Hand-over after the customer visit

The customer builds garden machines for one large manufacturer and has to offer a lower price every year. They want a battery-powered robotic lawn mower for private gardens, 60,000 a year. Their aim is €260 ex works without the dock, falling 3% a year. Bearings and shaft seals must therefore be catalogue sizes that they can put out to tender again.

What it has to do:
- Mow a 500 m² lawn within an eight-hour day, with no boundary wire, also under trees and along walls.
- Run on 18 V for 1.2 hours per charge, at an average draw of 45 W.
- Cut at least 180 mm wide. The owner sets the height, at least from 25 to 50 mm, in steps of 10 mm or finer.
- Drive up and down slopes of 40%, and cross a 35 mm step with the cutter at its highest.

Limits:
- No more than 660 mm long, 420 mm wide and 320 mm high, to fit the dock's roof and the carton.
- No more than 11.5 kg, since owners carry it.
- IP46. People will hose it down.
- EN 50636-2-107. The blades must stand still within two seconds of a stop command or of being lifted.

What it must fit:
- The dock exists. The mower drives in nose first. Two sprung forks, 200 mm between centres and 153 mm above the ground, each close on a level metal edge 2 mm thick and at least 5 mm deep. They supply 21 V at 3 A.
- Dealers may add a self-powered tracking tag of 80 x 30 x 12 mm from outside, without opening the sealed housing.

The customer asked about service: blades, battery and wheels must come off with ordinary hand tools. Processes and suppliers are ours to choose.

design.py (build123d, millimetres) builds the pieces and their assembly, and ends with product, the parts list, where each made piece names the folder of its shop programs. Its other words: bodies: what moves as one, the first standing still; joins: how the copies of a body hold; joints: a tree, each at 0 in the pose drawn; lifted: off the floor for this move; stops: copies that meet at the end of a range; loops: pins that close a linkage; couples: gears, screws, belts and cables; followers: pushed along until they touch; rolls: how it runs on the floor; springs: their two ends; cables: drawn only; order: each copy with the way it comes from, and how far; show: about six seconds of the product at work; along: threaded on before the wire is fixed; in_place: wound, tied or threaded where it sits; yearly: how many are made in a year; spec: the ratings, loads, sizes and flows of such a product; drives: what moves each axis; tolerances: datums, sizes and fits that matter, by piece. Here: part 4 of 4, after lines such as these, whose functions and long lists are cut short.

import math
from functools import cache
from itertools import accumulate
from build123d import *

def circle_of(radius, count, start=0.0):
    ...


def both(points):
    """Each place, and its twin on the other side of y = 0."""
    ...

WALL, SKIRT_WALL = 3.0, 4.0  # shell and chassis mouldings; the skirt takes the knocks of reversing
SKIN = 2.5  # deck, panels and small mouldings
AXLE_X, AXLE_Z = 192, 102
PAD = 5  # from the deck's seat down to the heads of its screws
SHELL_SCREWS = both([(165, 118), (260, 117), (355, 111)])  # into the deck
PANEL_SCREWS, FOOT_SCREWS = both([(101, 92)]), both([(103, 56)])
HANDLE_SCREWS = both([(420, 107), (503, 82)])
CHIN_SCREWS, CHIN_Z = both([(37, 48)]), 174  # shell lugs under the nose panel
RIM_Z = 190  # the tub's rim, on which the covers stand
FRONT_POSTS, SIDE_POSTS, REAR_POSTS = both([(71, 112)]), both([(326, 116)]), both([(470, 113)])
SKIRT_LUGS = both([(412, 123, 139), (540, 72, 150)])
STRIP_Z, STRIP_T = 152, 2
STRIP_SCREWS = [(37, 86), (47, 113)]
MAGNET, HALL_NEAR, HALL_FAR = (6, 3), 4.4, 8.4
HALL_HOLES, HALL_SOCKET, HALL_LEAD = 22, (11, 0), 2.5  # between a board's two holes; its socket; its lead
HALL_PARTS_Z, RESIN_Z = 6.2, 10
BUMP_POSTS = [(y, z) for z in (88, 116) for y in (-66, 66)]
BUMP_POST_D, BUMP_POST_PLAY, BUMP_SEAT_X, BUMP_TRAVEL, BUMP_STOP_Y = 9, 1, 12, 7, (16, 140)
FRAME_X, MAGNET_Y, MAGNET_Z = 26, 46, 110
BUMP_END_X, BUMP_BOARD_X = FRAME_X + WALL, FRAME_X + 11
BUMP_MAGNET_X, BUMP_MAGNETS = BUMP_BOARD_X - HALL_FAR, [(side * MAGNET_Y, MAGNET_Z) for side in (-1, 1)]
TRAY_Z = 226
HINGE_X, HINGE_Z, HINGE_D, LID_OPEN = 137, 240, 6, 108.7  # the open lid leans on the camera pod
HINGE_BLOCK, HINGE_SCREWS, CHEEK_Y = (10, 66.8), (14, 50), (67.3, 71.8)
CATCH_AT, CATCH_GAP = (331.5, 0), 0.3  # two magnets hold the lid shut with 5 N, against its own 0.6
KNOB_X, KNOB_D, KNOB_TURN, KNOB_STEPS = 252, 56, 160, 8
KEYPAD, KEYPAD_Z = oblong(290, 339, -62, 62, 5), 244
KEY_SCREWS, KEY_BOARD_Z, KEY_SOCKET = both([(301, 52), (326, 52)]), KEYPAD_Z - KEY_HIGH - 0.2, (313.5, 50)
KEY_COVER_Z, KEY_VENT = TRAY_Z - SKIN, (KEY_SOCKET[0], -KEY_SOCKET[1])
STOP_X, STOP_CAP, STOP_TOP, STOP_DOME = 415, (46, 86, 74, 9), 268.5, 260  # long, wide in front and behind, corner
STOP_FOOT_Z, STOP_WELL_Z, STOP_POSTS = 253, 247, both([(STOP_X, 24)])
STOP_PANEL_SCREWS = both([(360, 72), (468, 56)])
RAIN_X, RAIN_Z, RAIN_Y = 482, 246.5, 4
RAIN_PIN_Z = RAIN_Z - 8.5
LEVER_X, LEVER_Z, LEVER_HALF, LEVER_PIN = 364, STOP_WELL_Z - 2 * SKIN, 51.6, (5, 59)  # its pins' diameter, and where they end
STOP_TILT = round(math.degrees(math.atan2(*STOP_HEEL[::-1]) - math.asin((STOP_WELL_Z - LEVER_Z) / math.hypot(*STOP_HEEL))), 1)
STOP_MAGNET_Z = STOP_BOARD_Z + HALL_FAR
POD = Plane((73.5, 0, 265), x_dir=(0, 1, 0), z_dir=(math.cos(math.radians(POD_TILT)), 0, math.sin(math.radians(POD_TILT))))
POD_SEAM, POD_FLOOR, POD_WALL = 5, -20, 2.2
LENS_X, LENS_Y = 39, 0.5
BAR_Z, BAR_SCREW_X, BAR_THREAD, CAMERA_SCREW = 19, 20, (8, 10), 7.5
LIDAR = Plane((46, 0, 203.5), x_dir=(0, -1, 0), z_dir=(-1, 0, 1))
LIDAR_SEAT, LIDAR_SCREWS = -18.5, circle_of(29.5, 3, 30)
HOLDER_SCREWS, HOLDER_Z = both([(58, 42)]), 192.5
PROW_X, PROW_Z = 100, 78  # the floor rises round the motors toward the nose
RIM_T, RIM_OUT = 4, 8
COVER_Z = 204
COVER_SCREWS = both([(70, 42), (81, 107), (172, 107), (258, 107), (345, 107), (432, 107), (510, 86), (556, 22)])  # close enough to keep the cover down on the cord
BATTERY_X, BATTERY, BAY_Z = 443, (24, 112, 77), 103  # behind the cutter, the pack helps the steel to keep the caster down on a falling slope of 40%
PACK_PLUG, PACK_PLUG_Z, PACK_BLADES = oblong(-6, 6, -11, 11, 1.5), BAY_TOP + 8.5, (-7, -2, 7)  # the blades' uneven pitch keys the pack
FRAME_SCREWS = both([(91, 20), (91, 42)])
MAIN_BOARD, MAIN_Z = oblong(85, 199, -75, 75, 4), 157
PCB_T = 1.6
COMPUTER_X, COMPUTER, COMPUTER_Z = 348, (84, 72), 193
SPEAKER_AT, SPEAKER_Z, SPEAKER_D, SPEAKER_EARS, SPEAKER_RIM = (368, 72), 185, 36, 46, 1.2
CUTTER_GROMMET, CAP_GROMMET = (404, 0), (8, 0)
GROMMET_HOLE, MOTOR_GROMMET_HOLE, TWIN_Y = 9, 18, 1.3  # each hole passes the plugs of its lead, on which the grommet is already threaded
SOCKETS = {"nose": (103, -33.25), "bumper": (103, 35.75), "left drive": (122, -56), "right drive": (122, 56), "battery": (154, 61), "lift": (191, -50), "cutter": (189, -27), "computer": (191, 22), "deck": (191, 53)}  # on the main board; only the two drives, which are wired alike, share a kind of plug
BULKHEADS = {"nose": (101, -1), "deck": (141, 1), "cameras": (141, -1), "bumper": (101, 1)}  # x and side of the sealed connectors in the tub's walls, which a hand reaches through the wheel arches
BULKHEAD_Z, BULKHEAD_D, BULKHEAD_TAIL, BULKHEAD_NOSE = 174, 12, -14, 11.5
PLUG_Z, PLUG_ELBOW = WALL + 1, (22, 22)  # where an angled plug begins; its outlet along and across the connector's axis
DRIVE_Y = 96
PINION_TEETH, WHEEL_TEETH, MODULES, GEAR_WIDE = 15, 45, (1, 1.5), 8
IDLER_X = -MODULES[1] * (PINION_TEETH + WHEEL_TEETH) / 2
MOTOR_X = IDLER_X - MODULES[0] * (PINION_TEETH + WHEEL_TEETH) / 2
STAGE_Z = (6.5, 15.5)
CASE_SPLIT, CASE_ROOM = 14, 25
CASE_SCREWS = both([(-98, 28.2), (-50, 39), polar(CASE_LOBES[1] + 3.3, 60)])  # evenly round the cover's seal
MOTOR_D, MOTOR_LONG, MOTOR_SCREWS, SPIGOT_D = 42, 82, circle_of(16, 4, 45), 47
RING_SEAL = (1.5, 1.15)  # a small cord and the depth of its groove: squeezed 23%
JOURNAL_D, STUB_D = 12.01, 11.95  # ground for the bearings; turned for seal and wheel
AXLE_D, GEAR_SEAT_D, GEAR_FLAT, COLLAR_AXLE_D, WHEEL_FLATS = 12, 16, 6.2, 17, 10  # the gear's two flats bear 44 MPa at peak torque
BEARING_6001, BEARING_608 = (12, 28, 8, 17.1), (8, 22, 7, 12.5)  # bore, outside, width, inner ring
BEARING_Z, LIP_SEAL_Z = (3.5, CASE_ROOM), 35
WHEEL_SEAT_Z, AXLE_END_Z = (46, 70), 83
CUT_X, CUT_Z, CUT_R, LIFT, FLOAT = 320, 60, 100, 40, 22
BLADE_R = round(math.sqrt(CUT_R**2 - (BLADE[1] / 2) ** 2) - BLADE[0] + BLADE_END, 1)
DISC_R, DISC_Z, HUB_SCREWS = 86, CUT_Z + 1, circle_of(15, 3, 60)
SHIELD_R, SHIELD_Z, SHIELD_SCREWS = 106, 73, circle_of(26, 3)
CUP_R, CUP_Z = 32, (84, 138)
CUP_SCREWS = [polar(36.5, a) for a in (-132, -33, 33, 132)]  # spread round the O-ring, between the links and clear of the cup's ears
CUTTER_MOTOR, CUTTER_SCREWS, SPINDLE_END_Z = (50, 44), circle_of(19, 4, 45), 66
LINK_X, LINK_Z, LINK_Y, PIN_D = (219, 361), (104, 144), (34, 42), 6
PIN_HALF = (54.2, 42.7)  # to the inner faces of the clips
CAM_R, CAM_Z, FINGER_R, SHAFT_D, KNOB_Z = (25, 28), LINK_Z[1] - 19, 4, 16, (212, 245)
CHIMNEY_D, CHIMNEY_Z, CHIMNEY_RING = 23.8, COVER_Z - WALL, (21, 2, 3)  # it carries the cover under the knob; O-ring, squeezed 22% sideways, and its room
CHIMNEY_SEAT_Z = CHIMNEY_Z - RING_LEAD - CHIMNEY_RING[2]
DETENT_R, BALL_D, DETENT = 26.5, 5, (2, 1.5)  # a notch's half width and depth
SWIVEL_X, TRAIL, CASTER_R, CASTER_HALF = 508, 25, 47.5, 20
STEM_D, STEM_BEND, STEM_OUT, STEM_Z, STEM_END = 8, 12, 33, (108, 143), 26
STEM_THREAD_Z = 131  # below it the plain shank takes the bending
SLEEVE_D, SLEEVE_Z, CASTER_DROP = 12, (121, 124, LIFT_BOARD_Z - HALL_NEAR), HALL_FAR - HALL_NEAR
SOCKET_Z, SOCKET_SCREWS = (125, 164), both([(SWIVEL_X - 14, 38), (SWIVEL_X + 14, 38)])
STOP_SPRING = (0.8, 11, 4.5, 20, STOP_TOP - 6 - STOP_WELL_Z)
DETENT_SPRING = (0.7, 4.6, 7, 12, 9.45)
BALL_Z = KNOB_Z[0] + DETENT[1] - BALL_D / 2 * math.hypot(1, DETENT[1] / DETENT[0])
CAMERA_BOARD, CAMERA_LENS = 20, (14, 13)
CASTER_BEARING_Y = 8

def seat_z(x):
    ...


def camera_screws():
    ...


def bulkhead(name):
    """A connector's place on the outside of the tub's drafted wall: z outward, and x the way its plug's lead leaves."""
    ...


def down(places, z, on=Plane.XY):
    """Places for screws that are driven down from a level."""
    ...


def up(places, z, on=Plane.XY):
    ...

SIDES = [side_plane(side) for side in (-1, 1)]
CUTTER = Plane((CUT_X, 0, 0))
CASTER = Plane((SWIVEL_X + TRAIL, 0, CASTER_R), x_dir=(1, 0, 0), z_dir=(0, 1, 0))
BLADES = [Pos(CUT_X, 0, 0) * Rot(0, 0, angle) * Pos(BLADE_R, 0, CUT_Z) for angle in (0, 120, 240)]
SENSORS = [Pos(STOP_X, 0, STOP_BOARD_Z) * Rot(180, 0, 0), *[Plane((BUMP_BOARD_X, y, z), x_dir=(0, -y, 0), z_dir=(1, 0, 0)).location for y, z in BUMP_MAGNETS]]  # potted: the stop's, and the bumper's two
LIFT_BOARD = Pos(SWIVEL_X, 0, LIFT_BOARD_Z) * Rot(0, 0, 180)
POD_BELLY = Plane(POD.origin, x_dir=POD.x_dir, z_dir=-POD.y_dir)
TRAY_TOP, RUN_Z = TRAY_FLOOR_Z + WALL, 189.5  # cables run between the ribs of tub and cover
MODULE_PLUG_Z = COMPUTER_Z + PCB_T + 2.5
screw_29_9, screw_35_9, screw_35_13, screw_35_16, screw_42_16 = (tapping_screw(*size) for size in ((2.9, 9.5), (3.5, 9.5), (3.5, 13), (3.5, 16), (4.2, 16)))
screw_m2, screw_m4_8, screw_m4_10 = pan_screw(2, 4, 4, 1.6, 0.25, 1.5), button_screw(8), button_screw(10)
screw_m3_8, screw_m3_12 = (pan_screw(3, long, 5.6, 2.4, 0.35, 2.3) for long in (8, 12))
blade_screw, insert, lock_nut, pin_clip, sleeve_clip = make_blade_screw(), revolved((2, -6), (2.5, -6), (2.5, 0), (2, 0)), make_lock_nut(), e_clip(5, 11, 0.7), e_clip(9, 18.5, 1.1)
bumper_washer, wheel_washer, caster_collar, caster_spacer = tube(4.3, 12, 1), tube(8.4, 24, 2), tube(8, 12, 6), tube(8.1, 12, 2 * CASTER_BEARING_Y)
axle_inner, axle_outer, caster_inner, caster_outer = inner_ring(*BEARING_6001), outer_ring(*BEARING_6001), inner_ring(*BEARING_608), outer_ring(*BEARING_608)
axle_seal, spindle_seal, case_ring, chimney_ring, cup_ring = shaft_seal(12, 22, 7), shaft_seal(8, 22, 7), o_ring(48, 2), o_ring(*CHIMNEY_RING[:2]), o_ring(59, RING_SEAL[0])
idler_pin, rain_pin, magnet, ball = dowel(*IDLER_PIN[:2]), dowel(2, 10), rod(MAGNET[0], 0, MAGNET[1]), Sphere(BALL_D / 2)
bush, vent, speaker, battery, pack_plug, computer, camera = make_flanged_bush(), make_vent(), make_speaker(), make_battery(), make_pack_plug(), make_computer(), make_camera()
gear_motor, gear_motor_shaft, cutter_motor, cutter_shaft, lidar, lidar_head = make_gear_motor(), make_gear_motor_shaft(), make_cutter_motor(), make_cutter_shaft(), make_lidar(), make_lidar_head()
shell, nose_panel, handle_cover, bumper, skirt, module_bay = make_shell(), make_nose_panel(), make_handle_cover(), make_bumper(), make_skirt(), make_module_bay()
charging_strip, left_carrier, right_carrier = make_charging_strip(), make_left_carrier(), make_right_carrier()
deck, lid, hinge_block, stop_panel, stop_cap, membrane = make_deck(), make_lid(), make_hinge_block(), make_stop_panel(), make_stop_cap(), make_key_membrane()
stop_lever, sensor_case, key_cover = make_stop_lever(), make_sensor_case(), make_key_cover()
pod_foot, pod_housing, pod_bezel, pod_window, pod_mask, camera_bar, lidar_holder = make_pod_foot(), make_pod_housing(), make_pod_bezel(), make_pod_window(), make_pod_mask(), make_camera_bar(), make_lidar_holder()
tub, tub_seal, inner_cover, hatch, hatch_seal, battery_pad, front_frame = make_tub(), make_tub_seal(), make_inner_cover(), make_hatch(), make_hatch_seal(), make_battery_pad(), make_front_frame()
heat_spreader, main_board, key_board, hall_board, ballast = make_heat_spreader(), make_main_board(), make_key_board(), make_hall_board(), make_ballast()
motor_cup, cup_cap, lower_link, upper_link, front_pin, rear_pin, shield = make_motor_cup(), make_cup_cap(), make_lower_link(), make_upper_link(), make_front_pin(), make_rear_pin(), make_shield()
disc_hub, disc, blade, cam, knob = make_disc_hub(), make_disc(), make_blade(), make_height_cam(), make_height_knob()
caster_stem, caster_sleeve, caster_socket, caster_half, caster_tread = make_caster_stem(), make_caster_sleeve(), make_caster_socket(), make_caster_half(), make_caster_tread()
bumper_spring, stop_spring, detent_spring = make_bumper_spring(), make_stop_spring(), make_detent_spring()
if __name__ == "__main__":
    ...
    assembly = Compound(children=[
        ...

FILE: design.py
        *[side.location * Pos(0, 0, WHEEL_SEAT_Z[1] + 2) * lock_nut for side in SIDES],  # Wheel nut

        Pos(LINK_X[0], 0, LINK_Z[0]) * lower_link,  # Lower link-1
        Pos(LINK_X[0], 0, LINK_Z[1]) * upper_link,  # Upper link-1
        *[Pos(LINK_X[0], 0, z) * Rot(90, 0, 0) * front_pin for z in LINK_Z],  # Front pin
        *[Pos(LINK_X[1], 0, z) * Rot(90, 0, 0) * rear_pin for z in LINK_Z],  # Rear pin
        *[Pos(x, side * half, z) * Rot(-90 * side, 0, 0) * Rot(0, 0, -90 * side) * pin_clip for x, half in zip(LINK_X, PIN_HALF) for z in LINK_Z for side in (-1, 1)],  # Pin clip
        CUTTER.location * motor_cup,  # Motor cup-1
        Pos(CUT_X, 0, CUP_Z[1] + RING_SEAL[1] / 2) * cup_ring,  # Cup O-ring-1
        CUTTER.location * cup_cap,  # Cup cap-1
        *[place * screw_m3_12 for place in down(CUP_SCREWS, CUP_Z[1] + WALL, CUTTER)],  # Cup screw
        Pos(CUT_X, 0, CUP_Z[0] + WALL) * cutter_motor,  # Cutter motor-1
        CUTTER.location * cutter_shaft,  # Cutter motor shaft-1
        *[place * screw_m4_8 for place in up(CUTTER_SCREWS, CUP_Z[0], CUTTER)],  # Cutter motor screw
        Pos(CUT_X, 0, CUP_Z[0]) * Rot(180, 0, 0) * spindle_seal,  # Spindle seal-1
        CUTTER.location * shield,  # Shield-1
        *[place * screw_m3_12 for place in up(SHIELD_SCREWS, SHIELD_Z - SKIN, CUTTER)],  # Shield screw
        CUTTER.location * disc_hub,  # Disc hub-1
        Pos(CUT_X, 0, DISC_Z + SKIN - 2) * Rot(180, 0, 0) * screw_m4_10,  # Hub screw-1
        CUTTER.location * disc,  # Disc-1
        *[place * screw_m4_8 for place in up(HUB_SCREWS, DISC_Z, CUTTER)],  # Disc screw
        *[place * insert for place in up(circle_of(BLADE_R, 3), DISC_Z, CUTTER)],  # Blade insert
        *[place * blade for place in BLADES],  # Blade
        *[place * blade_screw for place in up(circle_of(BLADE_R, 3), DISC_Z, CUTTER)],  # Blade screw
        Pos(KNOB_X, 0, 0) * cam,  # Height cam-1
        Pos(KNOB_X, 0, CHIMNEY_SEAT_Z + CHIMNEY_RING[2] / 2) * chimney_ring,  # Chimney O-ring-1
        Pos(KNOB_X, 0, 0) * knob,  # Height knob-1
        Pos(KNOB_X, 0, KNOB_Z[0] + 8 + WALL) * screw_35_13,  # Knob screw-1
        Pos(KNOB_X + DETENT_R, 0, COVER_Z - WALL - 2.5) * detent_spring,  # Detent spring-1
        Pos(KNOB_X + DETENT_R, 0, BALL_Z) * ball,  # Detent ball-1

        Pos(SWIVEL_X, 0, 0) * caster_socket,  # Caster socket-1
        *[place * screw_35_13 for place in up(SOCKET_SCREWS, SOCKET_Z[1] - WALL)],  # Socket screw
        *[place * bush for place in up([(SWIVEL_X, 0)], SOCKET_Z[0]) + down([(SWIVEL_X, 0)], SOCKET_Z[1])],  # Swivel bush
        Pos(SWIVEL_X, 0, 0) * caster_sleeve,  # Caster sleeve-1
        Pos(SWIVEL_X, 0, SOCKET_Z[1] + 1 + CASTER_DROP) * sleeve_clip,  # Sleeve clip-1
        Pos(SWIVEL_X, 0, SLEEVE_Z[2] - MAGNET[1]) * magnet,  # Lift magnet-1
        Pos(SWIVEL_X, 0, 0) * caster_stem,  # Caster stem-1
        *[place * caster_half for place in up([(0, 0)], 0, CASTER) + down([(0, 0)], 0, CASTER)],  # Caster half
        CASTER.location * caster_tread,  # Caster tread-1
        *[place * caster_inner for place in up([(0, 0)], -CASTER_BEARING_Y, CASTER) + down([(0, 0)], CASTER_BEARING_Y, CASTER)],  # Caster bearing inner

        *[place * caster_outer for place in up([(0, 0)], -CASTER_BEARING_Y, CASTER) + down([(0, 0)], CASTER_BEARING_Y, CASTER)],  # Caster bearing outer
        CASTER.location * Pos(0, 0, STEM_BEND - STEM_OUT) * caster_collar,  # Caster collar-1
        CASTER.location * Pos(0, 0, -CASTER_BEARING_Y) * caster_spacer,  # Caster spacer-1
        CASTER.location * Pos(0, 0, CASTER_BEARING_Y + BEARING_608[2]) * lock_nut,  # Caster nut-1

        Location() * front_frame,  # Front frame-1
        *[place * screw_42_16 for place in up(FRAME_SCREWS, PROW_Z - WALL)],  # Frame screw
        Location() * bumper,  # Bumper-1
        *[place * bumper_spring for place in down(BUMP_POSTS, BUMP_SEAT_X, Plane.YZ)],  # Bumper spring
        *[place * bumper_washer for place in down(BUMP_POSTS, BUMP_END_X, Plane.YZ)],  # Bumper washer
        *[place * screw_42_16 for place in down(BUMP_POSTS, BUMP_END_X + 1, Plane.YZ)],  # Bumper screw
        *[place * magnet for place in down(BUMP_MAGNETS, BUMP_MAGNET_X - MAGNET[1], Plane.YZ)],  # Bumper magnet

        Location() * shell,  # Shell-1
        *[place * screw_42_16 for place in up(FRONT_POSTS + SIDE_POSTS + REAR_POSTS, RIM_Z - RIM_T)],  # Body screw
        Location() * nose_panel,  # Nose panel-1
        *[place * screw_35_16 for place in up(CHIN_SCREWS, CHIN_Z - 8)],  # Chin screw
        Location() * handle_cover,  # Handle cover-1
        Location() * deck,  # Deck-1
        *[Pos(x, y, seat_z(x) - PAD) * Rot(180, 0, 0) * screw_35_13 for x, y in SHELL_SCREWS + PANEL_SCREWS + HANDLE_SCREWS + FOOT_SCREWS],  # Deck screw
        Location() * skirt,  # Skirt-1
        Location() * module_bay,  # Module bay-1
        *[Pos(x, y, z - WALL) * Rot(180, 0, 0) * screw_35_13 for x, y, z in SKIRT_LUGS],  # Skirt screw
        *[place * charging_strip for place in up([(0, 0)], STRIP_Z + STRIP_T) + down([(0, 0)], STRIP_Z)],  # Charging strip
        Location() * left_carrier,  # Left carrier-1
        Location() * right_carrier,  # Right carrier-1
        *[place * screw_35_13 for place in up(both(STRIP_SCREWS), STRIP_Z - WALL)],  # Strip screw

        Location() * lid,  # Lid-1
        *[Pos(*CATCH_AT, z) * magnet for z in (KEYPAD_Z - MAGNET[1], KEYPAD_Z + CATCH_GAP)],  # Lid magnet
        *[Pos(HINGE_X, 0, HINGE_Z) * Rot(0, 0, angle) * hinge_block for angle in (180, 0)],  # Hinge block
        *[place * screw_35_13 for place in up(both([(HINGE_X, y) for y in HINGE_SCREWS]), TRAY_Z - SKIN)],  # Hinge screw
        Pos(0, 0, KEYPAD_Z) * membrane,  # Key membrane-1
        Pos(0, 0, KEY_BOARD_Z - PCB_T) * key_board,  # Key board-1
        *[place * screw_29_9 for place in up(KEY_SCREWS, KEY_BOARD_Z - PCB_T)],  # Key board screw
        Pos(0, 0, KEY_COVER_Z) * key_cover,  # Key cover-1
        Location() * stop_panel,  # Stop panel-1
        *[place * screw_35_13 for place in up(STOP_PANEL_SCREWS, TRAY_Z - SKIN)],  # Stop panel screw
        *[place * rain_pin for place in down(both([(RAIN_X, RAIN_Y)]), RAIN_PIN_Z)],  # Rain pin
        Location() * stop_cap,  # Stop cap-1
        *[place * stop_spring for place in down(STOP_POSTS, STOP_WELL_Z)],  # Stop spring
        Location() * stop_lever,  # Stop lever-1
        *[place * screw_35_13 for place in up(STOP_POSTS, LEVER_Z)],  # Stop screw
        Pos(STOP_X, 0, STOP_MAGNET_Z) * magnet,  # Stop magnet-1

        Location() * pod_foot,  # Pod foot-1
        POD.location * pod_housing,  # Pod housing-1
        POD.location * pod_bezel,  # Pod bezel-1
        POD.location * pod_mask,  # Pod mask-1
        POD.location * pod_window,  # Pod window-1
        POD.location * camera_bar,  # Camera bar-1
        *[place * camera for place in down([(x, LENS_Y) for x in (-LENS_X, LENS_X)], BAR_Z, POD)],  # Camera
        *[place * screw_m2 for place in up(camera_screws(), BAR_Z - PCB_T, POD)],  # Camera screw
        *[place * screw_m3_12 for place in down([(x, BAR_Z) for x in (-BAR_SCREW_X, BAR_SCREW_X)], SKIN - POD_FLOOR, POD_BELLY)],  # Pod screw
        LIDAR.location * lidar_holder,  # Lidar holder-1
        *[place * screw_35_13 for place in up(HOLDER_SCREWS, HOLDER_Z - SKIN)],  # Holder screw
        LIDAR.location * lidar,  # Lidar-1
        LIDAR.location * lidar_head,  # Lidar head-1
        *[place * screw_29_9 for place in up(LIDAR_SCREWS, LIDAR_SEAT - SKIN, LIDAR)],  # Lidar screw
    ])


def copies(name, count, first=1):
    return [f"{name}-{k}" for k in range(first, first + count)]


def own(side, *kinds):
    """The copies of the left (0) or the right (1) drive; each kind is a name, or (name, how many a side)."""
    return [c for name, count in (kind if isinstance(kind, tuple) else (kind, 1) for kind in kinds) for c in copies(name, count, side * count + 1)]


def made(material, finish, *names, **words):
    return {name: {"folder": name.lower().replace(" ", "_"), "material": material, "finish": finish, **words} for name in names}


def bought(what, *names, **words):
    return {name: {"bought": what, **words} for name in names}


def locked_screw(what, long, *names, d=4, pitch=0.7, grams=1.4):
    thread = {"male": True, "d": d, "pitch": pitch, "from": [0, 0, 0], "to": [0, 0, -long]}
    return bought(f"{what}, with thread lock patch", *names, material="stainless steel", finish="stainless steel", grams=grams, threads=[thread])


def put(names, way, travel, **words):
    return {"put": [names] if isinstance(names, str) else names, "from": [round(v, 4) for v in way], "travel": travel, **words}


def group(name, first, *steps):
    return {"group": name, "steps": [{"put": [first] if isinstance(first, str) else first}, *steps]}


def tapped(places, z, deep):
    return [{"male": False, "d": 4, "pitch": 0.7, "from": [x, y, z], "to": [x, y, z + deep]} for x, y in places]


def hinge(name, on, at, axis, **words):
    return {"name": name, "type": "hinge", "on": on, "moves": name, "at": list(at), "axis": list(axis), **words}


def cable(d, *through, finish="black rubber"):
    """Each point is (x, y, z, direction), on the chassis unless a body's name comes first."""
    points = [p if isinstance(p[0], str) else ("chassis", *p) for p in through]
    return {"d": d, "finish": finish, "through": [[body, [round(v, 2) for v in (x, y, z)], [round(v, 3) for v in way]] for body, x, y, z, way in points]}


def plug(name):
    return *SOCKETS[name], MAIN_Z + PCB_T + 7, DOWN


def tail(name):
    """Where a connector's leads leave it inside the tub."""
    place = bulkhead(name)
    return *place.from_local_coords((0, 0, BULKHEAD_TAIL)), -place.z_dir


def outlet(name, aside=0):
    """Where a lead enters an angled plug."""
    place = bulkhead(name)
    return *place.from_local_coords((PLUG_ELBOW[1], aside, PLUG_ELBOW[0])), -place.x_dir


def over_rim(name, aside):
    """The end of a lead of the top: across the inner cover's edge, and down into its plug."""
    x, y, z, way = outlet(name, aside * BULKHEADS[name][1])
    return (x, y - math.copysign(15, y), z + 16, (0, BULKHEADS[name][1], 0)), (x, y, z, way)


def from_board(place, z):
    """A Hall board's lead, z above its back."""
    plane = Plane(place)
    return *plane.from_local_coords((*HALL_SOCKET, z)), plane.z_dir


def m12(male, z0, z1):
    return [{"male": male, "d": BULKHEAD_D, "pitch": 1, "from": [0, 0, z0], "to": [0, 0, z1]}]


UP, DOWN, FRONT, BACK, LEFT, RIGHT = (0, 0, 1), (0, 0, -1), (-1, 0, 0), (1, 0, 0), (0, -1, 0), (0, 1, 0)
HANDS = (("left", LEFT, RIGHT), ("right", RIGHT, LEFT))
PLUG_WAYS = [bulkhead(name).z_dir for name in ("nose", "deck")]
GREY, DARK, BLACK, RED = "#626367 plastic", "#4a4b4f plastic", "#1b1b1c plastic", "#c8252c plastic"
STAGE = WHEEL_TEETH / PINION_TEETH
SWING, RISE = (math.degrees(math.asin(way / (LINK_X[1] - LINK_X[0]))) for way in (LIFT, FLOAT))


def gearbox(k):
    hand, out, _ = HANDS[k]
    return [
        group(f"{hand} shaft", own(k, "Axle"), put(own(k, "Axle gear"), HANDS[k][2], 30), put(own(k, "Gear spacer"), HANDS[k][2], 30),
              put([f"Axle bearing {ring}-{2 * k + 1}" for ring in ("inner", "outer")], HANDS[k][2], 20), put([f"Axle bearing {ring}-{2 * k + 2}" for ring in ("inner", "outer")], out, 70)),
        group(f"{hand} gear cover", own(k, "Gear cover"), put(own(k, "Axle seal"), out, 15), put(own(k, "Case seal"), HANDS[k][2], 8)),
        group(f"{hand} gearbox", own(k, "Gear case"), put(own(k, "Case O-ring"), HANDS[k][2], 10), put(own(k, "Drive motor", "Drive motor shaft"), HANDS[k][2], 25), put(own(k, ("Drive motor screw", 4)), out, 25),
              put(own(k, "Pinion"), out, 20), put(own(k, "Idler pin"), out, 20), put(own(k, "Idler"), out, 30), put(f"@{hand} shaft", out, 30), put(f"@{hand} gear cover", out, 80), put(own(k, ("Gear cover screw", len(CASE_SCREWS))), out, 30)),
    ]


def fitted_connector(k):
    out, name = PLUG_WAYS[k % 2], f"{'Twelve' if k < 2 else 'Eight'}-way connector-{k % 2 + 1}"
    return [group(f"connector {k + 1}", name, put(f"Connector O-ring-{k + 1}", out, 18)), put(f"@connector {k + 1}", -out, 18), put(f"Connector nut-{k + 1}", out, 15)]


def wheel(k):
    hand, out, inward = HANDS[k]
    return group(f"{hand} wheel", own(k, "Wheel core"), put(own(k, "Tyre"), out, 50), put(own(k, "Wheel cover"), out, 25), put(own(k, ("Wheel cover screw", 5)), inward, 30), put(own(k, "Trim ring"), out, 10))


product = {
    "name": "Robotic lawn mower",
    "yearly": 60000,
    "pieces": {
        **made("ASA", GREY, "Shell", "Nose panel", "Handle cover", "Deck", "Stop panel", "Pod foot", "Height knob"),
        **made("ASA", DARK, "Pod housing", "Pod bezel"),
        **made("ASA", BLACK, "Bumper", "Left carrier", "Right carrier", "Hinge block", "Pod mask", "Lidar holder", "Wheel cover", "Sensor case", "Key cover"),
        **made("ASA", RED, "Stop cap", "Trim ring"),
        **made("PC", "#0c0c0d plastic", "Lid"),
        **made("PC", "smoked black clear", "Pod window"),
        **made("PP", BLACK, "Skirt", "Module bay", "Hub cap"),
        **made("PP-GF30", BLACK, "Tub", "Inner cover", "Hatch", "Front frame", "Wheel core", "Shield", "Caster socket", "Caster half"),
        **made("PBT-GF30", BLACK, "Gear case", "Gear cover"),
        **made("PA6-GF30", BLACK, "Lower link", "Upper link", "Cup cap", "Disc", "Stop lever"),
        **made("acetal (POM)", "white plastic", "Height cam", "Gear spacer"),
        **made("TPE", "black rubber", "Tyre", "Caster tread"),
        **made("silicone", "orange rubber", "Tub seal", "Hatch seal", "Case seal"),
        **made("foam", "dark grey", "Battery pad", "Speaker gasket"),
        **made("PET", BLACK, "Key membrane"),
        **made("aluminium A380", "aluminium", "Motor cup", "Disc hub"),
        **made("aluminium A380", "black paint", "Camera bar", "Heat spreader"),
        **made("sintered steel", "steel", "Pinion", "Idler", "Axle gear"),
        **made("stainless steel 303", "stainless steel", "Axle"),
        **made("stainless steel 303", "stainless steel", "Caster sleeve", threads=[{"male": False, "d": STEM_D, "pitch": 1.25, "from": [0, 0, STEM_THREAD_Z], "to": [0, 0, STEM_Z[1] + 2]}]),
        **made("stainless steel 304", "stainless steel", "Caster stem", threads=[{"male": True, "d": STEM_D, "pitch": 1.25, "from": [0, 0, STEM_Z[1]], "to": [0, 0, STEM_THREAD_Z]}]),
        **made("stainless steel 304", "stainless steel", "Front pin", "Rear pin", "Bumper spring", "Stop spring", "Detent spring"),
        **made("stainless steel 420", "stainless steel", "Blade"),
        **made("brass C260", "nickel", "Charging strip"),
        **made("steel", "black paint", "Ballast"),
        **made("FR4", "green", "Main board", "Key board", "Hall board"),
        **bought("TAPPING 2.9x9.5", "Hall board screw", "Key board screw", "Lidar screw", "Speaker screw", "Battery plug screw", "Module screw"),
        **bought("TAPPING 2.9x9.5", "Sensor screw", finish="stainless steel"),
        **bought("TAPPING 3.5x9.5", "Main board screw"),
        **bought("TAPPING 3.5x13", "Cover screw", "Gear cover screw", "Wheel cover screw", "Knob screw", "Socket screw", "Deck screw", "Skirt screw", "Strip screw", "Hinge screw", "Stop panel screw", "Stop screw", "Holder screw", finish="stainless steel"),
        **bought("TAPPING 3.5x16", "Chin screw", finish="stainless steel"),
        **bought("TAPPING 3.5x16", "Ballast screw"),
        **bought("TAPPING 4.2x16", "Hatch screw", "Gear case screw", "Frame screw", "Bumper screw", "Body screw", finish="stainless steel"),
        **locked_screw("button head screw M4x8", 8, "Drive motor screw", "Disc screw"),
        **locked_screw("button head screw M4x10", 10, "Hub screw"),
        **locked_screw("button head sealing screw M4x8, O-ring under the head", 8, "Cutter motor screw"),
        **locked_screw("mower blade screw M4, shoulder 6 x 1", 6, "Blade screw"),
        **locked_screw("pan head screw ISO7045 M3x12", 12, "Cup screw", "Shield screw", d=3, pitch=0.5, grams=0.9),
        **bought("ISO7045 M2x4", "Camera screw"),
        **bought("ISO7045 M3x8", "Spreader screw"),
        **bought("ISO7045 M3x12", "Pod screw", finish="stainless steel"),
        **bought("INSERT M4x6", "Blade insert"),
        **bought("ISO7040 M8", "Wheel nut", "Caster nut"),
        **bought("large washer ISO7093 M8, 24 x 2", "Wheel washer", material="stainless steel", finish="stainless steel", grams=6.2),
        **bought("large washer ISO7093 M4, 12 x 1", "Bumper washer", material="stainless steel", finish="stainless steel", grams=0.8),
        **bought("DIN6799 5", "Pin clip"),
        **bought("DIN6799 9", "Sleeve clip"),
        **bought("ISO2338 6x28", "Idler pin"),
        **bought("ISO2338 2x10", "Rain pin", finish="stainless steel"),
        **bought("sealed ball bearing 6001-2RS, 12 x 28 x 8", "Axle bearing inner", material="steel", finish="steel", grams=6),
        **bought("sealed ball bearing 6001-2RS, 12 x 28 x 8", "Axle bearing outer", material="steel", finish="steel", grams=16),
        **bought("sealed ball bearing 608-2RS, 8 x 22 x 7", "Caster bearing inner", material="stainless steel", finish="stainless steel", grams=3),
        **bought("sealed ball bearing 608-2RS, 8 x 22 x 7", "Caster bearing outer", material="stainless steel", finish="stainless steel", grams=9),
        **bought("steel bush 8 x 12 x 6", "Caster collar", material="stainless steel", finish="stainless steel", grams=3),
        **bought("bearing spacer 8 x 12 x 16", "Caster spacer", material="stainless steel", finish="stainless steel", grams=8),
        **bought("flanged plain bush 12 x 14 x 9, flange 20, plastic", "Swivel bush", material="filled pa6 with solid lubricant", finish="dark grey plastic", grams=0.8),
        **bought("rotary shaft seal 12 x 22 x 7, type A, nbr", "Axle seal", material="rubber", finish="black rubber", grams=4.1),
        **bought("rotary shaft seal 8 x 22 x 7, type A, nbr", "Spindle seal", material="rubber", finish="black rubber", grams=5.1),
        **bought("ORING 48x2", "Case O-ring", "Spreader O-ring"),
        **bought("ORING 13x1.5", "Connector O-ring"),
        **bought("ORING 21x2", "Chimney O-ring"),
        **bought("ORING 59x1.5", "Cup O-ring"),
        **bought("EPDM sealing grommet for a 9 mm hole, grips a 3 mm cable", "Grommet", material="rubber", finish="black rubber", grams=0.6),
        **bought("EPDM sealing grommet for a 9 mm hole, grips two 1.5 mm leads", "Twin grommet", material="rubber", finish="black rubber", grams=0.6),
        **bought("EPDM sealing grommet for an 18 mm hole, grips a 5 mm cable", "Motor grommet", material="rubber", finish="black rubber", grams=2),
        **bought("sealed panel connector M12, 12 pins, 1.5 A, rear mount, with leads, IP67", "Twelve-way connector", material="PA6 and brass", finish=BLACK, grams=6, threads=m12(True, -WALL, BULKHEAD_NOSE)),
        **bought("sealed panel connector M12, 8 pins, 2 A, rear mount, with leads, IP67", "Eight-way connector", material="PA6 and brass", finish=BLACK, grams=6, threads=m12(True, -WALL, BULKHEAD_NOSE)),
        **bought("panel nut M12 x 1, 15 across flats", "Connector nut", material="brass", finish="nickel", grams=2, threads=m12(False, 0, 3)),
        **bought("angled cable plug M12, 12 poles, keyed, moulded on, IP67", "Twelve-way plug", material="PA6 and brass", finish=BLACK, grams=9, threads=m12(False, PLUG_Z, BULKHEAD_NOSE)),
        **bought("angled cable plug M12, 8 poles, keyed, moulded on, IP67", "Eight-way plug", material="PA6 and brass", finish=BLACK, grams=9, threads=m12(False, PLUG_Z, BULKHEAD_NOSE)),
        **bought("two-part polyurethane potting resin", "Potting resin", material="polyurethane", finish=BLACK, grams=8),
        **bought("soft thermal gap pad 18 x 18 x 2, 3 W/mK", "Thermal pad", material="silicone", finish="grey rubber", grams=2),
        **bought("battery blade connector, 3 poles, 20 A, panel mount", "Battery plug", material="PA6 and brass", finish=BLACK, grams=7),
        **bought("push-in membrane vent for a 5 mm hole, IP67", "Vent", material="rubber", finish="black rubber", grams=0.4),
        **bought("MAGNET 6x3", "Lift magnet", "Bumper magnet", "Stop magnet", "Lid magnet"),
        **bought("BALL 5", "Detent ball"),
        **bought("brushless planetary gear motor 42 mm with Hall sensors, 18 V 20 W, 16:1, 340 rpm, 0.4 N m", "Drive motor", material="steel", finish="black", grams=610, threads=tapped(MOTOR_SCREWS, 0, -8)),
        **bought("brushless planetary gear motor 42 mm with Hall sensors, 18 V 20 W, 16:1, 340 rpm, 0.4 N m", "Drive motor shaft", material="steel", finish="steel", grams=6),
        **bought("brushless motor 50 mm with Hall sensors, 18 V 60 W, 2800 rpm", "Cutter motor", material="aluminium", finish="black", grams=450, threads=tapped(CUTTER_SCREWS, 0, 8)),
        **bought("brushless motor 50 mm with Hall sensors, 18 V 60 W, 2800 rpm", "Cutter motor shaft", material="steel", finish="steel", grams=18, threads=tapped([(0, 0)], SPINDLE_END_Z, 10)),
        **bought("360 degree lidar unit 39 mm with brushless motor, 5 V 1.5 W, IP67", "Lidar", material="PC", finish="#0c0c0d plastic", grams=40),
        **bought("360 degree lidar unit 39 mm with brushless motor, 5 V 1.5 W, IP67", "Lidar head", material="PC", finish=BLACK, grams=12),
        **bought("HDR camera module 1080p, M12 lens 120 x 70 degrees, 3.3 V", "Camera", material="FR4 and glass", finish="black", grams=9),
        **bought("computing module with neural processor, Wi-Fi and Bluetooth, 5 V 5 W", "Computing module", material="FR4", finish="green", grams=38),
        **bought("small loudspeaker 36 x 5.5 with two ears, 8 ohm, 0.5 W, waterproof", "Speaker", material="zinc steel", finish="black", grams=10),
        **bought("lithium-ion battery pack 18 V 4 Ah, five 21700 cells, with protection board and thermistor", "Battery", material="ABS", finish="#27486e plastic", grams=480),
    },
    "bodies": {
        "chassis": ["Tub-1"],
        **{f"{hand} wheel": own(k, "Axle", ("Axle bearing inner", 2), "Axle gear", "Gear spacer", "Wheel core", "Tyre", "Wheel cover", "Trim ring", "Hub cap", ("Wheel cover screw", 5), "Wheel washer", "Wheel nut") for k, (hand, _, _) in enumerate(HANDS)},
        **{f"{hand} idler": own(k, "Idler") for k, (hand, _, _) in enumerate(HANDS)},
        **{f"{hand} pinion": own(k, "Pinion", "Drive motor shaft") for k, (hand, _, _) in enumerate(HANDS)},
        "height": ["Height cam-1", "Height knob-1", "Knob screw-1"],
        "detent": ["Detent ball-1"],
        "lower link": ["Lower link-1"],
        "upper link": ["Upper link-1"],
        "carrier": ["Motor cup-1", "Cup cap-1", "Cutter motor-1", "Spindle seal-1", "Shield-1", "Motor grommet-2", "Cup O-ring-1", *copies("Cup screw", 4), *copies("Cutter motor screw", 4), *copies("Shield screw", 3), *copies("Rear pin", 2), *copies("Pin clip", 4, 5)],
        "cutter": ["Cutter motor shaft-1", "Disc hub-1", "Hub screw-1", "Disc-1", *copies("Disc screw", 3), *copies("Blade insert", 3), *copies("Blade screw", 3)],
        **{f"blade {k}": [f"Blade-{k}"] for k in (1, 2, 3)},
        "swivel": ["Caster stem-1", "Caster sleeve-1", "Sleeve clip-1", "Lift magnet-1", "Caster collar-1", "Caster spacer-1", "Caster nut-1", *copies("Caster bearing inner", 2)],
        "caster": ["Caster tread-1", *copies("Caster half", 2), *copies("Caster bearing outer", 2)],
        "lidar": ["Lidar head-1"],
        "lid": ["Lid-1", "Lid magnet-2"],
        "stop": ["Stop cap-1", "Stop lever-1", "Stop magnet-1", *copies("Stop screw", 2)],
        "bumper": ["Bumper-1", *copies("Bumper magnet", 2), *copies("Bumper washer", 4), *copies("Bumper screw", 4)],
    },
    "joins": [
        *[[*own(k, a, b), how] for k in (0, 1) for a, b, how in (("Pinion", "Drive motor shaft", "glue"), ("Axle gear", "Axle", "glue"), ("Axle seal", "Gear cover", "press"), ("Tyre", "Wheel core", "overmould"), ("Trim ring", "Wheel cover", "glue"), ("Hub cap", "Wheel cover", "snap"))],  # the gears have flats, and retaining compound fills their play
        *[[f"Axle bearing inner-{k + 1}", f"Axle-{k // 2 + 1}", "press"] for k in range(4)],
        *[[f"Axle bearing outer-{k + 1}", f"{'Gear cover' if k % 2 else 'Gear case'}-{k // 2 + 1}", "press"] for k in range(4)],
        *[[f"Caster bearing outer-{k}", f"Caster half-{k}", "press"] for k in (1, 2)],
        *[[name, "Caster socket-1", "press"] for name in copies("Swivel bush", 2)],
        *[[name, "Battery-1", "glue"] for name in copies("Battery pad", 2)],
        *[[name, "Disc-1", "press"] for name in copies("Blade insert", 3)],  # the knurled inserts are melted in hot
        *[[name, "Stop panel-1", "glue"] for name in copies("Rain pin", 2)],
        *[[f"{name}-{k}", f"Sensor case-{k}", "glue"] for name in ("Hall board", "Potting resin") for k in (1, 2, 3)],
        ["Vent-1", "Inner cover-1", "snap"], ["Vent-2", "Key cover-1", "snap"], ["Grommet-1", "Key cover-1", "snap"], ["Key cover-1", "Deck-1", "glue"], ["Thermal pad-1", "Computing module-1", "glue"],
        ["Speaker gasket-1", "Speaker-1", "glue"],  # its foam is self-adhesive
        ["Motor grommet-1", "Tub-1", "snap"], ["Motor grommet-2", "Cup cap-1", "snap"], ["Twin grommet-1", "Pod housing-1", "snap"],
        ["Caster half-1", "Caster half-2", "weld"], *[["Caster tread-1", half, "press"] for half in copies("Caster half", 2)], ["Caster collar-1", "Caster stem-1", "weld"],
        ["Caster stem-1", "Caster sleeve-1", "glue"],  # retaining compound locks the stem's thread
        ["Spindle seal-1", "Motor cup-1", "press"], ["Module bay-1", "Skirt-1", "weld"], ["Key membrane-1", "Deck-1", "glue"],
        ["Lift magnet-1", "Caster sleeve-1", "glue"], *[[name, "Bumper-1", "glue"] for name in copies("Bumper magnet", 2)], ["Stop magnet-1", "Stop lever-1", "glue"], ["Lid magnet-1", "Deck-1", "glue"], ["Lid magnet-2", "Lid-1", "glue"],
        ["Pod bezel-1", "Pod housing-1", "weld"], ["Pod mask-1", "Pod bezel-1", "glue"], ["Pod window-1", "Pod mask-1", "glue"],
        ["Pod housing-1", "Pod foot-1", "glue"],  # two screws hold the pod, and this is the sealant round them
    ],
    "joints": [
        *[hinge(f"{hand} {name}", "chassis", (AXLE_X + x, out[1] * (DRIVE_Y + CASE_SPLIT), AXLE_Z), LEFT) for hand, out, _ in HANDS for name, x in (("wheel", 0), ("idler", IDLER_X), ("pinion", MOTOR_X))],
        hinge("height", "chassis", (KNOB_X, 0, RIM_Z), UP, range=[0, KNOB_TURN], holds_by=["Detent ball-1", "Height knob-1"]),
        {"name": "detent", "type": "slide", "on": "chassis", "moves": "detent", "at": [KNOB_X + DETENT_R, 0, BALL_Z], "axis": DOWN, "range": [0, 0.9]},
        hinge("upper link", "chassis", (LINK_X[0], 0, LINK_Z[1]), RIGHT, range=[-RISE, SWING + 1]),
        hinge("lower link", "chassis", (LINK_X[0], 0, LINK_Z[0]), RIGHT),
        hinge("carrier", "upper link", (LINK_X[1], 0, LINK_Z[1]), RIGHT),
        hinge("cutter", "carrier", (CUT_X, 0, CUP_Z[0]), UP),
        *[hinge(f"blade {k + 1}", "cutter", tuple(place.position), UP) for k, place in enumerate(BLADES)],
        {"name": "swivel", "type": "turn-slide", "on": "chassis", "moves": "swivel", "at": [SWIVEL_X, 0, SOCKET_Z[0]], "axis": DOWN, "range": {"slide": [0, CASTER_DROP]}, "lifted": True},
        hinge("caster", "swivel", tuple(CASTER.origin), LEFT),
        hinge("lidar", "chassis", tuple(LIDAR.origin), tuple(LIDAR.z_dir)),
        hinge("lid", "chassis", (HINGE_X, 0, HINGE_Z), LEFT, range=[0, LID_OPEN], holds_by="hand"),  # its magnets keep it shut, and its weight keeps it open past upright
        hinge("stop", "chassis", (LEVER_X, 0, LEVER_Z), RIGHT, range=[0, STOP_TILT]),
        {"name": "bumper", "type": "slide", "on": "chassis", "moves": "bumper", "at": [FRAME_X, 0, MAGNET_Z], "axis": BACK, "range": [0, BUMP_TRAVEL]},  # a knock on a corner swings it instead
    ],
    "stops": [
        *[{"joint": "height", "at": at, "between": ["Height knob-1", "Inner cover-1"]} for at in (0, KNOB_TURN)],
        {"joint": "lid", "at": 0, "between": ["Lid-1", "Deck-1"]}, {"joint": "lid", "at": LID_OPEN, "between": ["Lid-1", "Pod housing-1"]},
        {"joint": "upper link", "at": -RISE, "between": ["Shield-1", "Tub-1"]},
        {"joint": "stop", "at": 0, "between": ["Stop lever-1", "Stop panel-1"]}, {"joint": "stop", "at": STOP_TILT, "between": ["Stop cap-1", "Stop panel-1"]},
        {"joint": "bumper", "at": 0, "between": ["Bumper washer-1", "Front frame-1"]}, {"joint": "bumper", "at": BUMP_TRAVEL, "between": ["Bumper-1", "Front frame-1"]},
        {"joint": "swivel.slide", "at": 0, "between": ["Caster sleeve-1", "Swivel bush-1"]}, {"joint": "swivel.slide", "at": CASTER_DROP, "between": ["Sleeve clip-1", "Swivel bush-2"]},
    ],
    "loops": [{"between": ["lower link", "carrier"], "at": [LINK_X[1], 0, LINK_Z[0]], "axis": RIGHT}],
    "couples": [
        # The first two are no gears: the links and the cup form a parallelogram, which keeps the cutter level
        {"follows": "lower link", "drive": "upper link", "ratio": 1, "between": ["Lower link-1", "Rear pin-1"]},
        {"follows": "carrier", "drive": "lower link", "ratio": -1, "between": ["Rear pin-1", "Lower link-1"]},
        *[{"follows": f"{hand} {follows}", "drive": f"{hand} {drive}", "ratio": -STAGE, "between": own(k, *pair)} for k, (hand, _, _) in enumerate(HANDS) for follows, drive, pair in (("idler", "wheel", ("Idler", "Axle gear")), ("pinion", "idler", ("Pinion", "Idler")))],
    ],
    "followers": [{"joint": "upper link", "between": ["Upper link-1", "Height cam-1"], "toward": 1}, {"joint": "detent", "between": ["Detent ball-1", "Height knob-1"], "toward": -1}],
    "springs": [
        *[{"copy": f"Bumper spring-{k + 1}", "from": ["bumper", [BUMP_SEAT_X, y, z]], "to": ["chassis", [FRAME_X, y, z]]} for k, (y, z) in enumerate(BUMP_POSTS)],
        *[{"copy": f"Stop spring-{k + 1}", "from": ["chassis", [x, y, STOP_WELL_Z]], "to": ["stop", [x, y, STOP_WELL_Z + STOP_SPRING[4]]]} for k, (x, y) in enumerate(STOP_POSTS)],
        {"copy": "Detent spring-1", "from": ["chassis", [KNOB_X + DETENT_R, 0, COVER_Z - WALL - 2.5]], "to": ["detent", [KNOB_X + DETENT_R, 0, COVER_Z - WALL - 2.5 + DETENT_SPRING[4]]]},
    ],
    "rolls": {"along": FRONT, "wheels": [["left wheel", "Tyre-1"], ["right wheel", "Tyre-2"], ["caster", "Caster tread-1"]]},
    "drives": [
        *[{"joint": f"{hand} wheel", "by": own(k, "Drive motor", "Drive motor shaft"), "rated": 3, "peak": 6, "speed": 228} for k, (hand, _, _) in enumerate(HANDS)],  # 0.4 N m through 9:1 at 85%
        {"joint": "cutter", "by": ["Cutter motor-1", "Cutter motor shaft-1"], "rated": 0.2, "peak": 0.5, "speed": 16800},
        {"joint": "lidar", "by": ["Lidar-1", "Lidar head-1"], "rated": 0.001, "peak": 0.002, "speed": 3600},
    ],
    # Rails: 18 V from the pack, 6.7 A at full load through a 10 A fuse, feeds the three bridges: each drive 1.1 A, measured and limited to 2.2 A at its peak; the cutter 4 A, 10 A peak.
    # The charging strips bring 21 V at 3 A through a 5 A fuse, a switch, a diode and a shunt; the controller charges only between 5 and 45 C, and until the pack is full.
    # A step-down converter, fed by pack or dock, gives 5 V at 3 A to the computing module, the lidar and the motors' Hall sensors;
    # it runs while the power key, the dock or the controller holds it on. A regulator gives 3.3 V to the safety controller, the inertial sensor, the keypad and the four Hall boards.
    # The computing module feeds the cameras and the speaker. Each motor's cable holds its phases and Hall leads.
    # Stop and lift have two channels each: one tells the controller; the other by itself clears a latch, which shorts the cutter's windings at once and the wheels' a second later, until the START key is pressed.
    # Relays on the main board that close without current short the wheels' windings, so they stay shorted when the mower is switched off.
    # A raised nose leaves the caster down: the controller knows it by the inertial sensor and the unloaded wheels' current.
    # Leads from outside end in four angled plugs: nose (strips on three pins each, lidar), deck (keypad, stop, rain), cameras, bumper.
    # Each cable is drawn as one strand without its keyed plug at a board; the cutter's Hall leads branch to a socket of their own
    "cables": [
        cable(4, (BATTERY_X + PACK_PLUG[0][0], 0, PACK_PLUG_Z + 1.8, FRONT), (418, 20, 193.3, RIGHT), (418, 62, 193.3, RIGHT), (398, 84, 193.3, FRONT), (225, 84, 193.3, FRONT), (166, 69, 182, (-1, -0.5, 0)), plug("battery"), finish="red rubber"),
        *[cable(5, (122, side * 22, AXLE_Z + MOTOR_D / 2 - 0.6, UP), (122, side * 39, 140, out), (122, side * 71, 140, out), (122, side * 88, 157, UP), (122, side * 88, 167, UP), (122, side * 72, 183, inward), plug(f"{hand} drive"))
          for side, (hand, out, inward) in zip((-1, 1), HANDS)],

        cable(5, ("carrier", CUT_X + CAP_GROMMET[0], 0, CUP_Z[0] + WALL + CUTTER_MOTOR[1], UP), ("carrier", CUT_X + CAP_GROMMET[0], 0, 143, UP), ("carrier", 344, 0, 158, BACK), ("carrier", 363, 0, 154, (1, 0, -0.5)), (388, 0, 133, BACK), (CUTTER_GROMMET[0], 0, 150, UP),
              (*CUTTER_GROMMET, TRAY_TOP - 1, UP), (CUTTER_GROMMET[0], -16, 192.5, LEFT), (385, -41, RUN_Z, FRONT), (290, -41, RUN_Z, FRONT), (207, -27, RUN_Z, FRONT), plug("cutter")),
        cable(3, (46, -99, STRIP_Z + STRIP_T, UP), (57, -94, 190, (0.5, 0.2, 1)), (80, -88, 211, (1, 0, 0.3)), *over_rim("nose", -3.1), finish="red rubber"),
        cable(3, (46, 99, STRIP_Z + STRIP_T, UP), (57, 96, 190, (0.5, -0.2, 1)), (73, 80, 209, (0.6, -0.7, 0.5)), (93, 55, 213, (0.65, -0.75, 0)), (104, 20, 209, LEFT), (104.5, -40, 209, LEFT), *over_rim("nose", 3.1)),
        cable(3, (*LIDAR.from_local_coords((0, 15, LIDAR_SEAT - 3.8)), LIDAR.y_dir), (82, 0, 208.3, LIDAR.y_dir), (95, -12, 216, (0.5, -0.85, 0)), (101, -45, 213, LEFT), *over_rim("nose", 0)),
        cable(4, tail("nose"), (102, -49, 179, RIGHT), plug("nose")),
        cable(HALL_LEAD, from_board(SENSORS[1], HALL_PARTS_Z), from_board(SENSORS[1], RESIN_Z + 1), (60, -22, 122, (0, 1, 0.6)), (65, 38, 136, RIGHT), (66, 52, 149, UP), (66, 68, 166, RIGHT), (64, 102, 173, RIGHT), outlet("bumper", 1.4)),
        cable(HALL_LEAD, from_board(SENSORS[2], HALL_PARTS_Z), from_board(SENSORS[2], RESIN_Z + 1), (64, 45, 122, (0.4, 0.6, 1)), (70, 56, 149, UP), (70, 70, 162, RIGHT), (66, 102, 169, RIGHT), outlet("bumper", -1.4)),
        cable(3, tail("bumper"), (102, 46, 176, LEFT), plug("bumper")),
        cable(3, (*KEY_SOCKET, KEY_BOARD_Z - PCB_T - 4.3, DOWN), (*KEY_SOCKET, KEY_COVER_Z - WALL - 1.5, DOWN), (308, 59, 208.5, (-0.5, 0.85, 0)), (280, 74, 209, FRONT), (165, 74, 211, FRONT), *over_rim("deck", -3.4)),
        cable(HALL_LEAD, from_board(SENSORS[0], HALL_PARTS_Z), from_board(SENSORS[0], RESIN_Z + 1), (426, 11, 210, RIGHT), (424, 52, 210, RIGHT), (396, 80, 210, FRONT), (165, 80, 211, FRONT), *over_rim("deck", -0.5)),
        *[cable(1.5, (RAIN_X, side * RAIN_Y, RAIN_PIN_Z, DOWN), (RAIN_X - 2, side * 1.5, TRAY_Z - 4, DOWN), (472 + side, 15 + side, 212, (-0.6, 1, 0)), (420, 86 + side, 210, FRONT), (165, 86 + side, 211, FRONT), *over_rim("deck", 2.6 + 0.8 * side)) for side in (-1, 1)],
        cable(4, tail("deck"), (141, 60, 175, LEFT), (158, 43, 178, BACK), (178, 48, 179, (1, 0.4, 0)), plug("deck")),
        *[cable(1.5, (*POD.from_local_coords((side * (LENS_X - CAMERA_BOARD / 2), LENS_Y, BAR_Z - 1)), (0, -side, 0)), (*POD.from_local_coords((side * TWIN_Y, -15, BAR_Z)), -POD.y_dir), (*POD.from_local_coords((side * TWIN_Y, -26, BAR_Z)), -POD.y_dir),
                (104, side, 224, (0.5, 0, -1)), (125, side - 6, 211, (1, -0.6, 0)), (141 + side, -40, 211, LEFT), *over_rim("cameras", side)) for side in (-1, 1)],
        cable(3, tail("cameras"), (156, -66, 181, (1, 0.2, 0.3)), (206, -62, RUN_Z, BACK), (COMPUTER_X - 16, -62, 193, BACK), (COMPUTER_X, -COMPUTER[1] / 2 - 8, MODULE_PLUG_Z, RIGHT), (COMPUTER_X, -COMPUTER[1] / 2, MODULE_PLUG_Z, RIGHT)),
        cable(4, (COMPUTER_X - 22, COMPUTER[1] / 2, MODULE_PLUG_Z, RIGHT), (COMPUTER_X - 38, 52, 193, FRONT), (270, 40, RUN_Z, (-1, -0.3, 0)), (206, 22, RUN_Z, FRONT), plug("computer")),
        cable(HALL_LEAD, from_board(LIFT_BOARD, HALL_PARTS_Z), (490, -4, 199, (-1, -0.5, 0)), (468, -27, RUN_Z + 1, (-1, -1, 0)), (420, -50, RUN_Z, FRONT), (206, -50, RUN_Z, FRONT), plug("lift")),
        *[cable(1.5, (SPEAKER_AT[0] + side, SPEAKER_AT[1] - 11, SPEAKER_Z + 3.5, UP), (SPEAKER_AT[0] + side, SPEAKER_AT[1] - 18, RUN_Z + 6, LEFT), (SPEAKER_AT[0] + side, COMPUTER[1] / 2, MODULE_PLUG_Z, LEFT), finish=colour) for side, colour in ((-2, "black rubber"), (2, "red rubber"))],
    ],
    # The tyres are moulded onto their wheels, not pushed on as their steps say
    "order": [
        group("cup cap", "Cup cap-1", put("Motor grommet-2", UP, 10), put("Cup O-ring-1", DOWN, 8)),
        group("carrier", "Motor cup-1", put(["Cutter motor-1", "Cutter motor shaft-1"], UP, 80), put(copies("Cutter motor screw", 4), DOWN, 25), put("Spindle seal-1", DOWN, 22), put("@cup cap", UP, 10), put(copies("Cup screw", 4), UP, 20),
              put(["Lower link-1", "Upper link-1"], FRONT, 70), put(copies("Rear pin", 2), LEFT, 95), put(copies("Pin clip", 4, 5), BACK, 15)),
        {"put": ["Tub-1"]},
        put("Motor grommet-1", DOWN, 10),
        *[step for k in range(4) for step in fitted_connector(k)],
        put("@carrier", DOWN, 100),
        put(copies("Front pin", 2), LEFT, 170),
        put(copies("Pin clip", 4), DOWN, 15),
        put("Height cam-1", DOWN, 165),
        *gearbox(0), *gearbox(1),
        *[step for k, (hand, out, _) in enumerate(HANDS) for step in (put(f"@{hand} gearbox", out, 100), put(own(k, ("Gear case screw", 4)), out, 30))],
        group("caster wheel", "Caster half-1", put("Caster tread-1", RIGHT, 25), put("Caster half-2", RIGHT, 25), put(["Caster bearing inner-1", "Caster bearing outer-1"], LEFT, 15), put("Caster spacer-1", RIGHT, 30), put(["Caster bearing inner-2", "Caster bearing outer-2"], RIGHT, 15)),
        group("caster fork", "Caster stem-1", put("Caster collar-1", RIGHT, 50), put("@caster wheel", RIGHT, 50), put("Caster nut-1", RIGHT, 15), put("Caster sleeve-1", UP, 26), put("Lift magnet-1", UP, 10)),
        group("caster", "Caster socket-1", put("Swivel bush-1", DOWN, 12), put("Swivel bush-2", UP, 12), put("@caster fork", DOWN, 62), put("Sleeve clip-1", FRONT, 20)),
        put("@caster", DOWN, 30),
        put(copies("Socket screw", 4), DOWN, 20),
        put(["Main board-1", "Computing module-1", "Battery plug-1", "Hall board-4", "Ballast-1", "Tub seal-1", "Chimney O-ring-1"], UP, 40),
        group("speaker", "Speaker-1", put("Speaker gasket-1", DOWN, 5)),
        put(["Thermal pad-1", "@speaker"], UP, 15),
        put([*copies("Main board screw", 4), *copies("Module screw", 4), *copies("Speaker screw", 2), *copies("Battery plug screw", 2), *copies("Hall board screw", 2), *copies("Ballast screw", 4)], UP, 40),
        group("cover", "Inner cover-1", put(["Vent-1", "Spreader O-ring-1"], UP, 10), put("Heat spreader-1", UP, 12), put(copies("Spreader screw", 4), DOWN, 15)),
        put("@cover", UP, 35),
        put([*copies("Cover screw", len(COVER_SCREWS)), "Detent spring-1"], UP, 20),
        put("Detent ball-1", UP, 10),
        put("Height knob-1", UP, 20),
        put("Knob screw-1", UP, 40),
        group("cameras", "Camera bar-1", put(copies("Camera", 2), -POD.z_dir, 10), put(copies("Camera screw", 4), -POD.z_dir, 20)),
        group("pod", "Pod housing-1", put("Twin grommet-1", -POD.y_dir, 10), put("@cameras", -POD.z_dir, 25), put("Pod foot-1", -POD.y_dir, 10), put(copies("Pod screw", 2), -POD.y_dir, 30), put("Pod bezel-1", -POD.z_dir, 10), put("Pod mask-1", -POD.z_dir, 10), put("Pod window-1", -POD.z_dir, 10)),
        group("lidar", "Lidar holder-1", put(["Lidar-1", "Lidar head-1"], -LIDAR.z_dir, 35), put(copies("Lidar screw", 3), -LIDAR.z_dir, 15)),
        group("nose", "Nose panel-1", put("@lidar", -LIDAR.z_dir, 25), put(copies("Holder screw", 2), DOWN, 20)),
        *[group(f"sensor {k}", f"Sensor case-{k}", put(f"Hall board-{k}", way, 15), {"put": [f"Potting resin-{k}"], "in_place": "poured"}) for k, way in ((1, DOWN), (2, BACK), (3, BACK))],
        group("key cover", "Key cover-1", put(["Grommet-1", "Vent-2"], DOWN, 10)),
        group("stop", "Stop cap-1", put(copies("Stop spring", 2), DOWN, 25), put("Stop panel-1", DOWN, 30), put("Stop lever-1", DOWN, 25), put("Stop magnet-1", DOWN, 10), put(copies("Stop screw", 2), DOWN, 30), put(copies("Rain pin", 2), UP, 12)),
        group("lid", "Lid-1", put("Lid magnet-2", DOWN, 8), put("Hinge block-1", RIGHT, 6), put("Hinge block-2", LEFT, 6)),
        group("deck", "Deck-1", put(["Key membrane-1", "Lid magnet-1"], UP, 20), put(["@lid", "@stop"], UP, 25), put([*copies("Hinge screw", 4), *copies("Stop panel screw", 4), "Key board-1", "@sensor 1"], DOWN, 25), put([*copies("Key board screw", 4), *copies("Sensor screw", 2)], DOWN, 25), put("@key cover", DOWN, 10)),
        group("top", "Shell-1", put(["@nose", "Handle cover-1"], UP, 70), put(copies("Chin screw", 2), DOWN, 20), put("@pod", UP, 15), put("@deck", UP, 30), put(copies("Deck screw", 14), DOWN, 20),
              put(copies("Charging strip", 2), DOWN, 10), put(["Left carrier-1", "Right carrier-1"], DOWN, 15), put(copies("Strip screw", 4), DOWN, 20)),
        put("@top", UP, 200),
        put(copies("Body screw", 6), DOWN, 20),
        group("frame", "Front frame-1", put(["@sensor 2", "@sensor 3"], BACK, 50), put(copies("Sensor screw", 4, 3), BACK, 45)),
        group("bumper", "Bumper-1", put(copies("Bumper magnet", 2), BACK, 10), put(copies("Bumper spring", 4), BACK, 30), put("@frame", BACK, 50), put(copies("Bumper washer", 4), BACK, 10), put(copies("Bumper screw", 4), BACK, 20)),
        put("@bumper", FRONT, 100),
        put(copies("Frame screw", 4), DOWN, 20),
        *[{"put": own(k, "Twelve-way plug", "Eight-way plug"), "path": [[round(v, 3) for v in out * 14], [60, 0, 0], [0, math.copysign(100, out.Y), 0]]} for k, out in enumerate(PLUG_WAYS)],
        group("skirt", "Skirt-1", put("Module bay-1", BACK, 45)),
        put("@skirt", BACK, 200),
        put(copies("Skirt screw", 4), DOWN, 20),
        wheel(0), wheel(1),
        *[put(names, out, 45) for k, (hand, out, _) in enumerate(HANDS) for names in (f"@{hand} wheel", own(k, "Wheel washer"), own(k, "Wheel nut"), own(k, "Hub cap"))],
        group("battery", "Battery-1", put(copies("Battery pad", 2), UP, 5)),
        put("@battery", DOWN, 135),
        group("hatch", "Hatch-1", put("Hatch seal-1", UP, 10)),
        put("@hatch", DOWN, 10),
        put(copies("Hatch screw", 4), DOWN, 20),
        put("Shield-1", DOWN, 25),
        put(copies("Shield screw", 3), DOWN, 20),
        group("disc", "Disc-1", put(copies("Blade insert", 3), DOWN, 10), put("Disc hub-1", UP, 10), put(copies("Disc screw", 3), DOWN, 12)),
        put("@disc", DOWN, 20),
        put(["Hub screw-1", *copies("Blade", 3)], DOWN, 15),
        put(copies("Blade screw", 3), DOWN, 12),
    ],
    "show": [
        {"move": {"lid": 100}, "seconds": 0.8},
        {"move": {"height": 100}, "seconds": 1},
        {"move": {"lid": 0}, "seconds": 0.7},
        {"move": {"roll": 450, "cutter": -2160, "lidar": 1440}, "seconds": 3, "steady": True},
        {"move": {"bumper": BUMP_TRAVEL}, "seconds": 0.3},
        {"move": {"roll": 350, "bumper": 0, "cutter": -2880, "lidar": 1800}, "seconds": 0.8},
        {"move": {"stop": STOP_TILT}, "seconds": 0.3},
    ],
    "tolerances": {  # the axle's flats carry the wheel's torque, and are held close to its bearing seats
        "Axle": {"general": "ISO 2768-mK", "datums": [[0, (JOURNAL_D + COLLAR_AXLE_D) / 4, CASE_ROOM - 0.1], [0, JOURNAL_D / 2, BEARING_Z[1] + BEARING_6001[2] / 2]],
                 "features": [{"at": [side * x, 0, z], "place": 0.025} for x, z in ((GEAR_FLAT, STAGE_Z[1] + GEAR_WIDE / 2), (WHEEL_FLATS / 2, sum(WHEEL_SEAT_Z) / 2)) for side in (-1, 1)]},
    },
    "spec": {"size": [595, 380, 285], "grams": 10550, "volts": 18, "watts": 45, "run_hours": 1.2, "ip": 46},
}
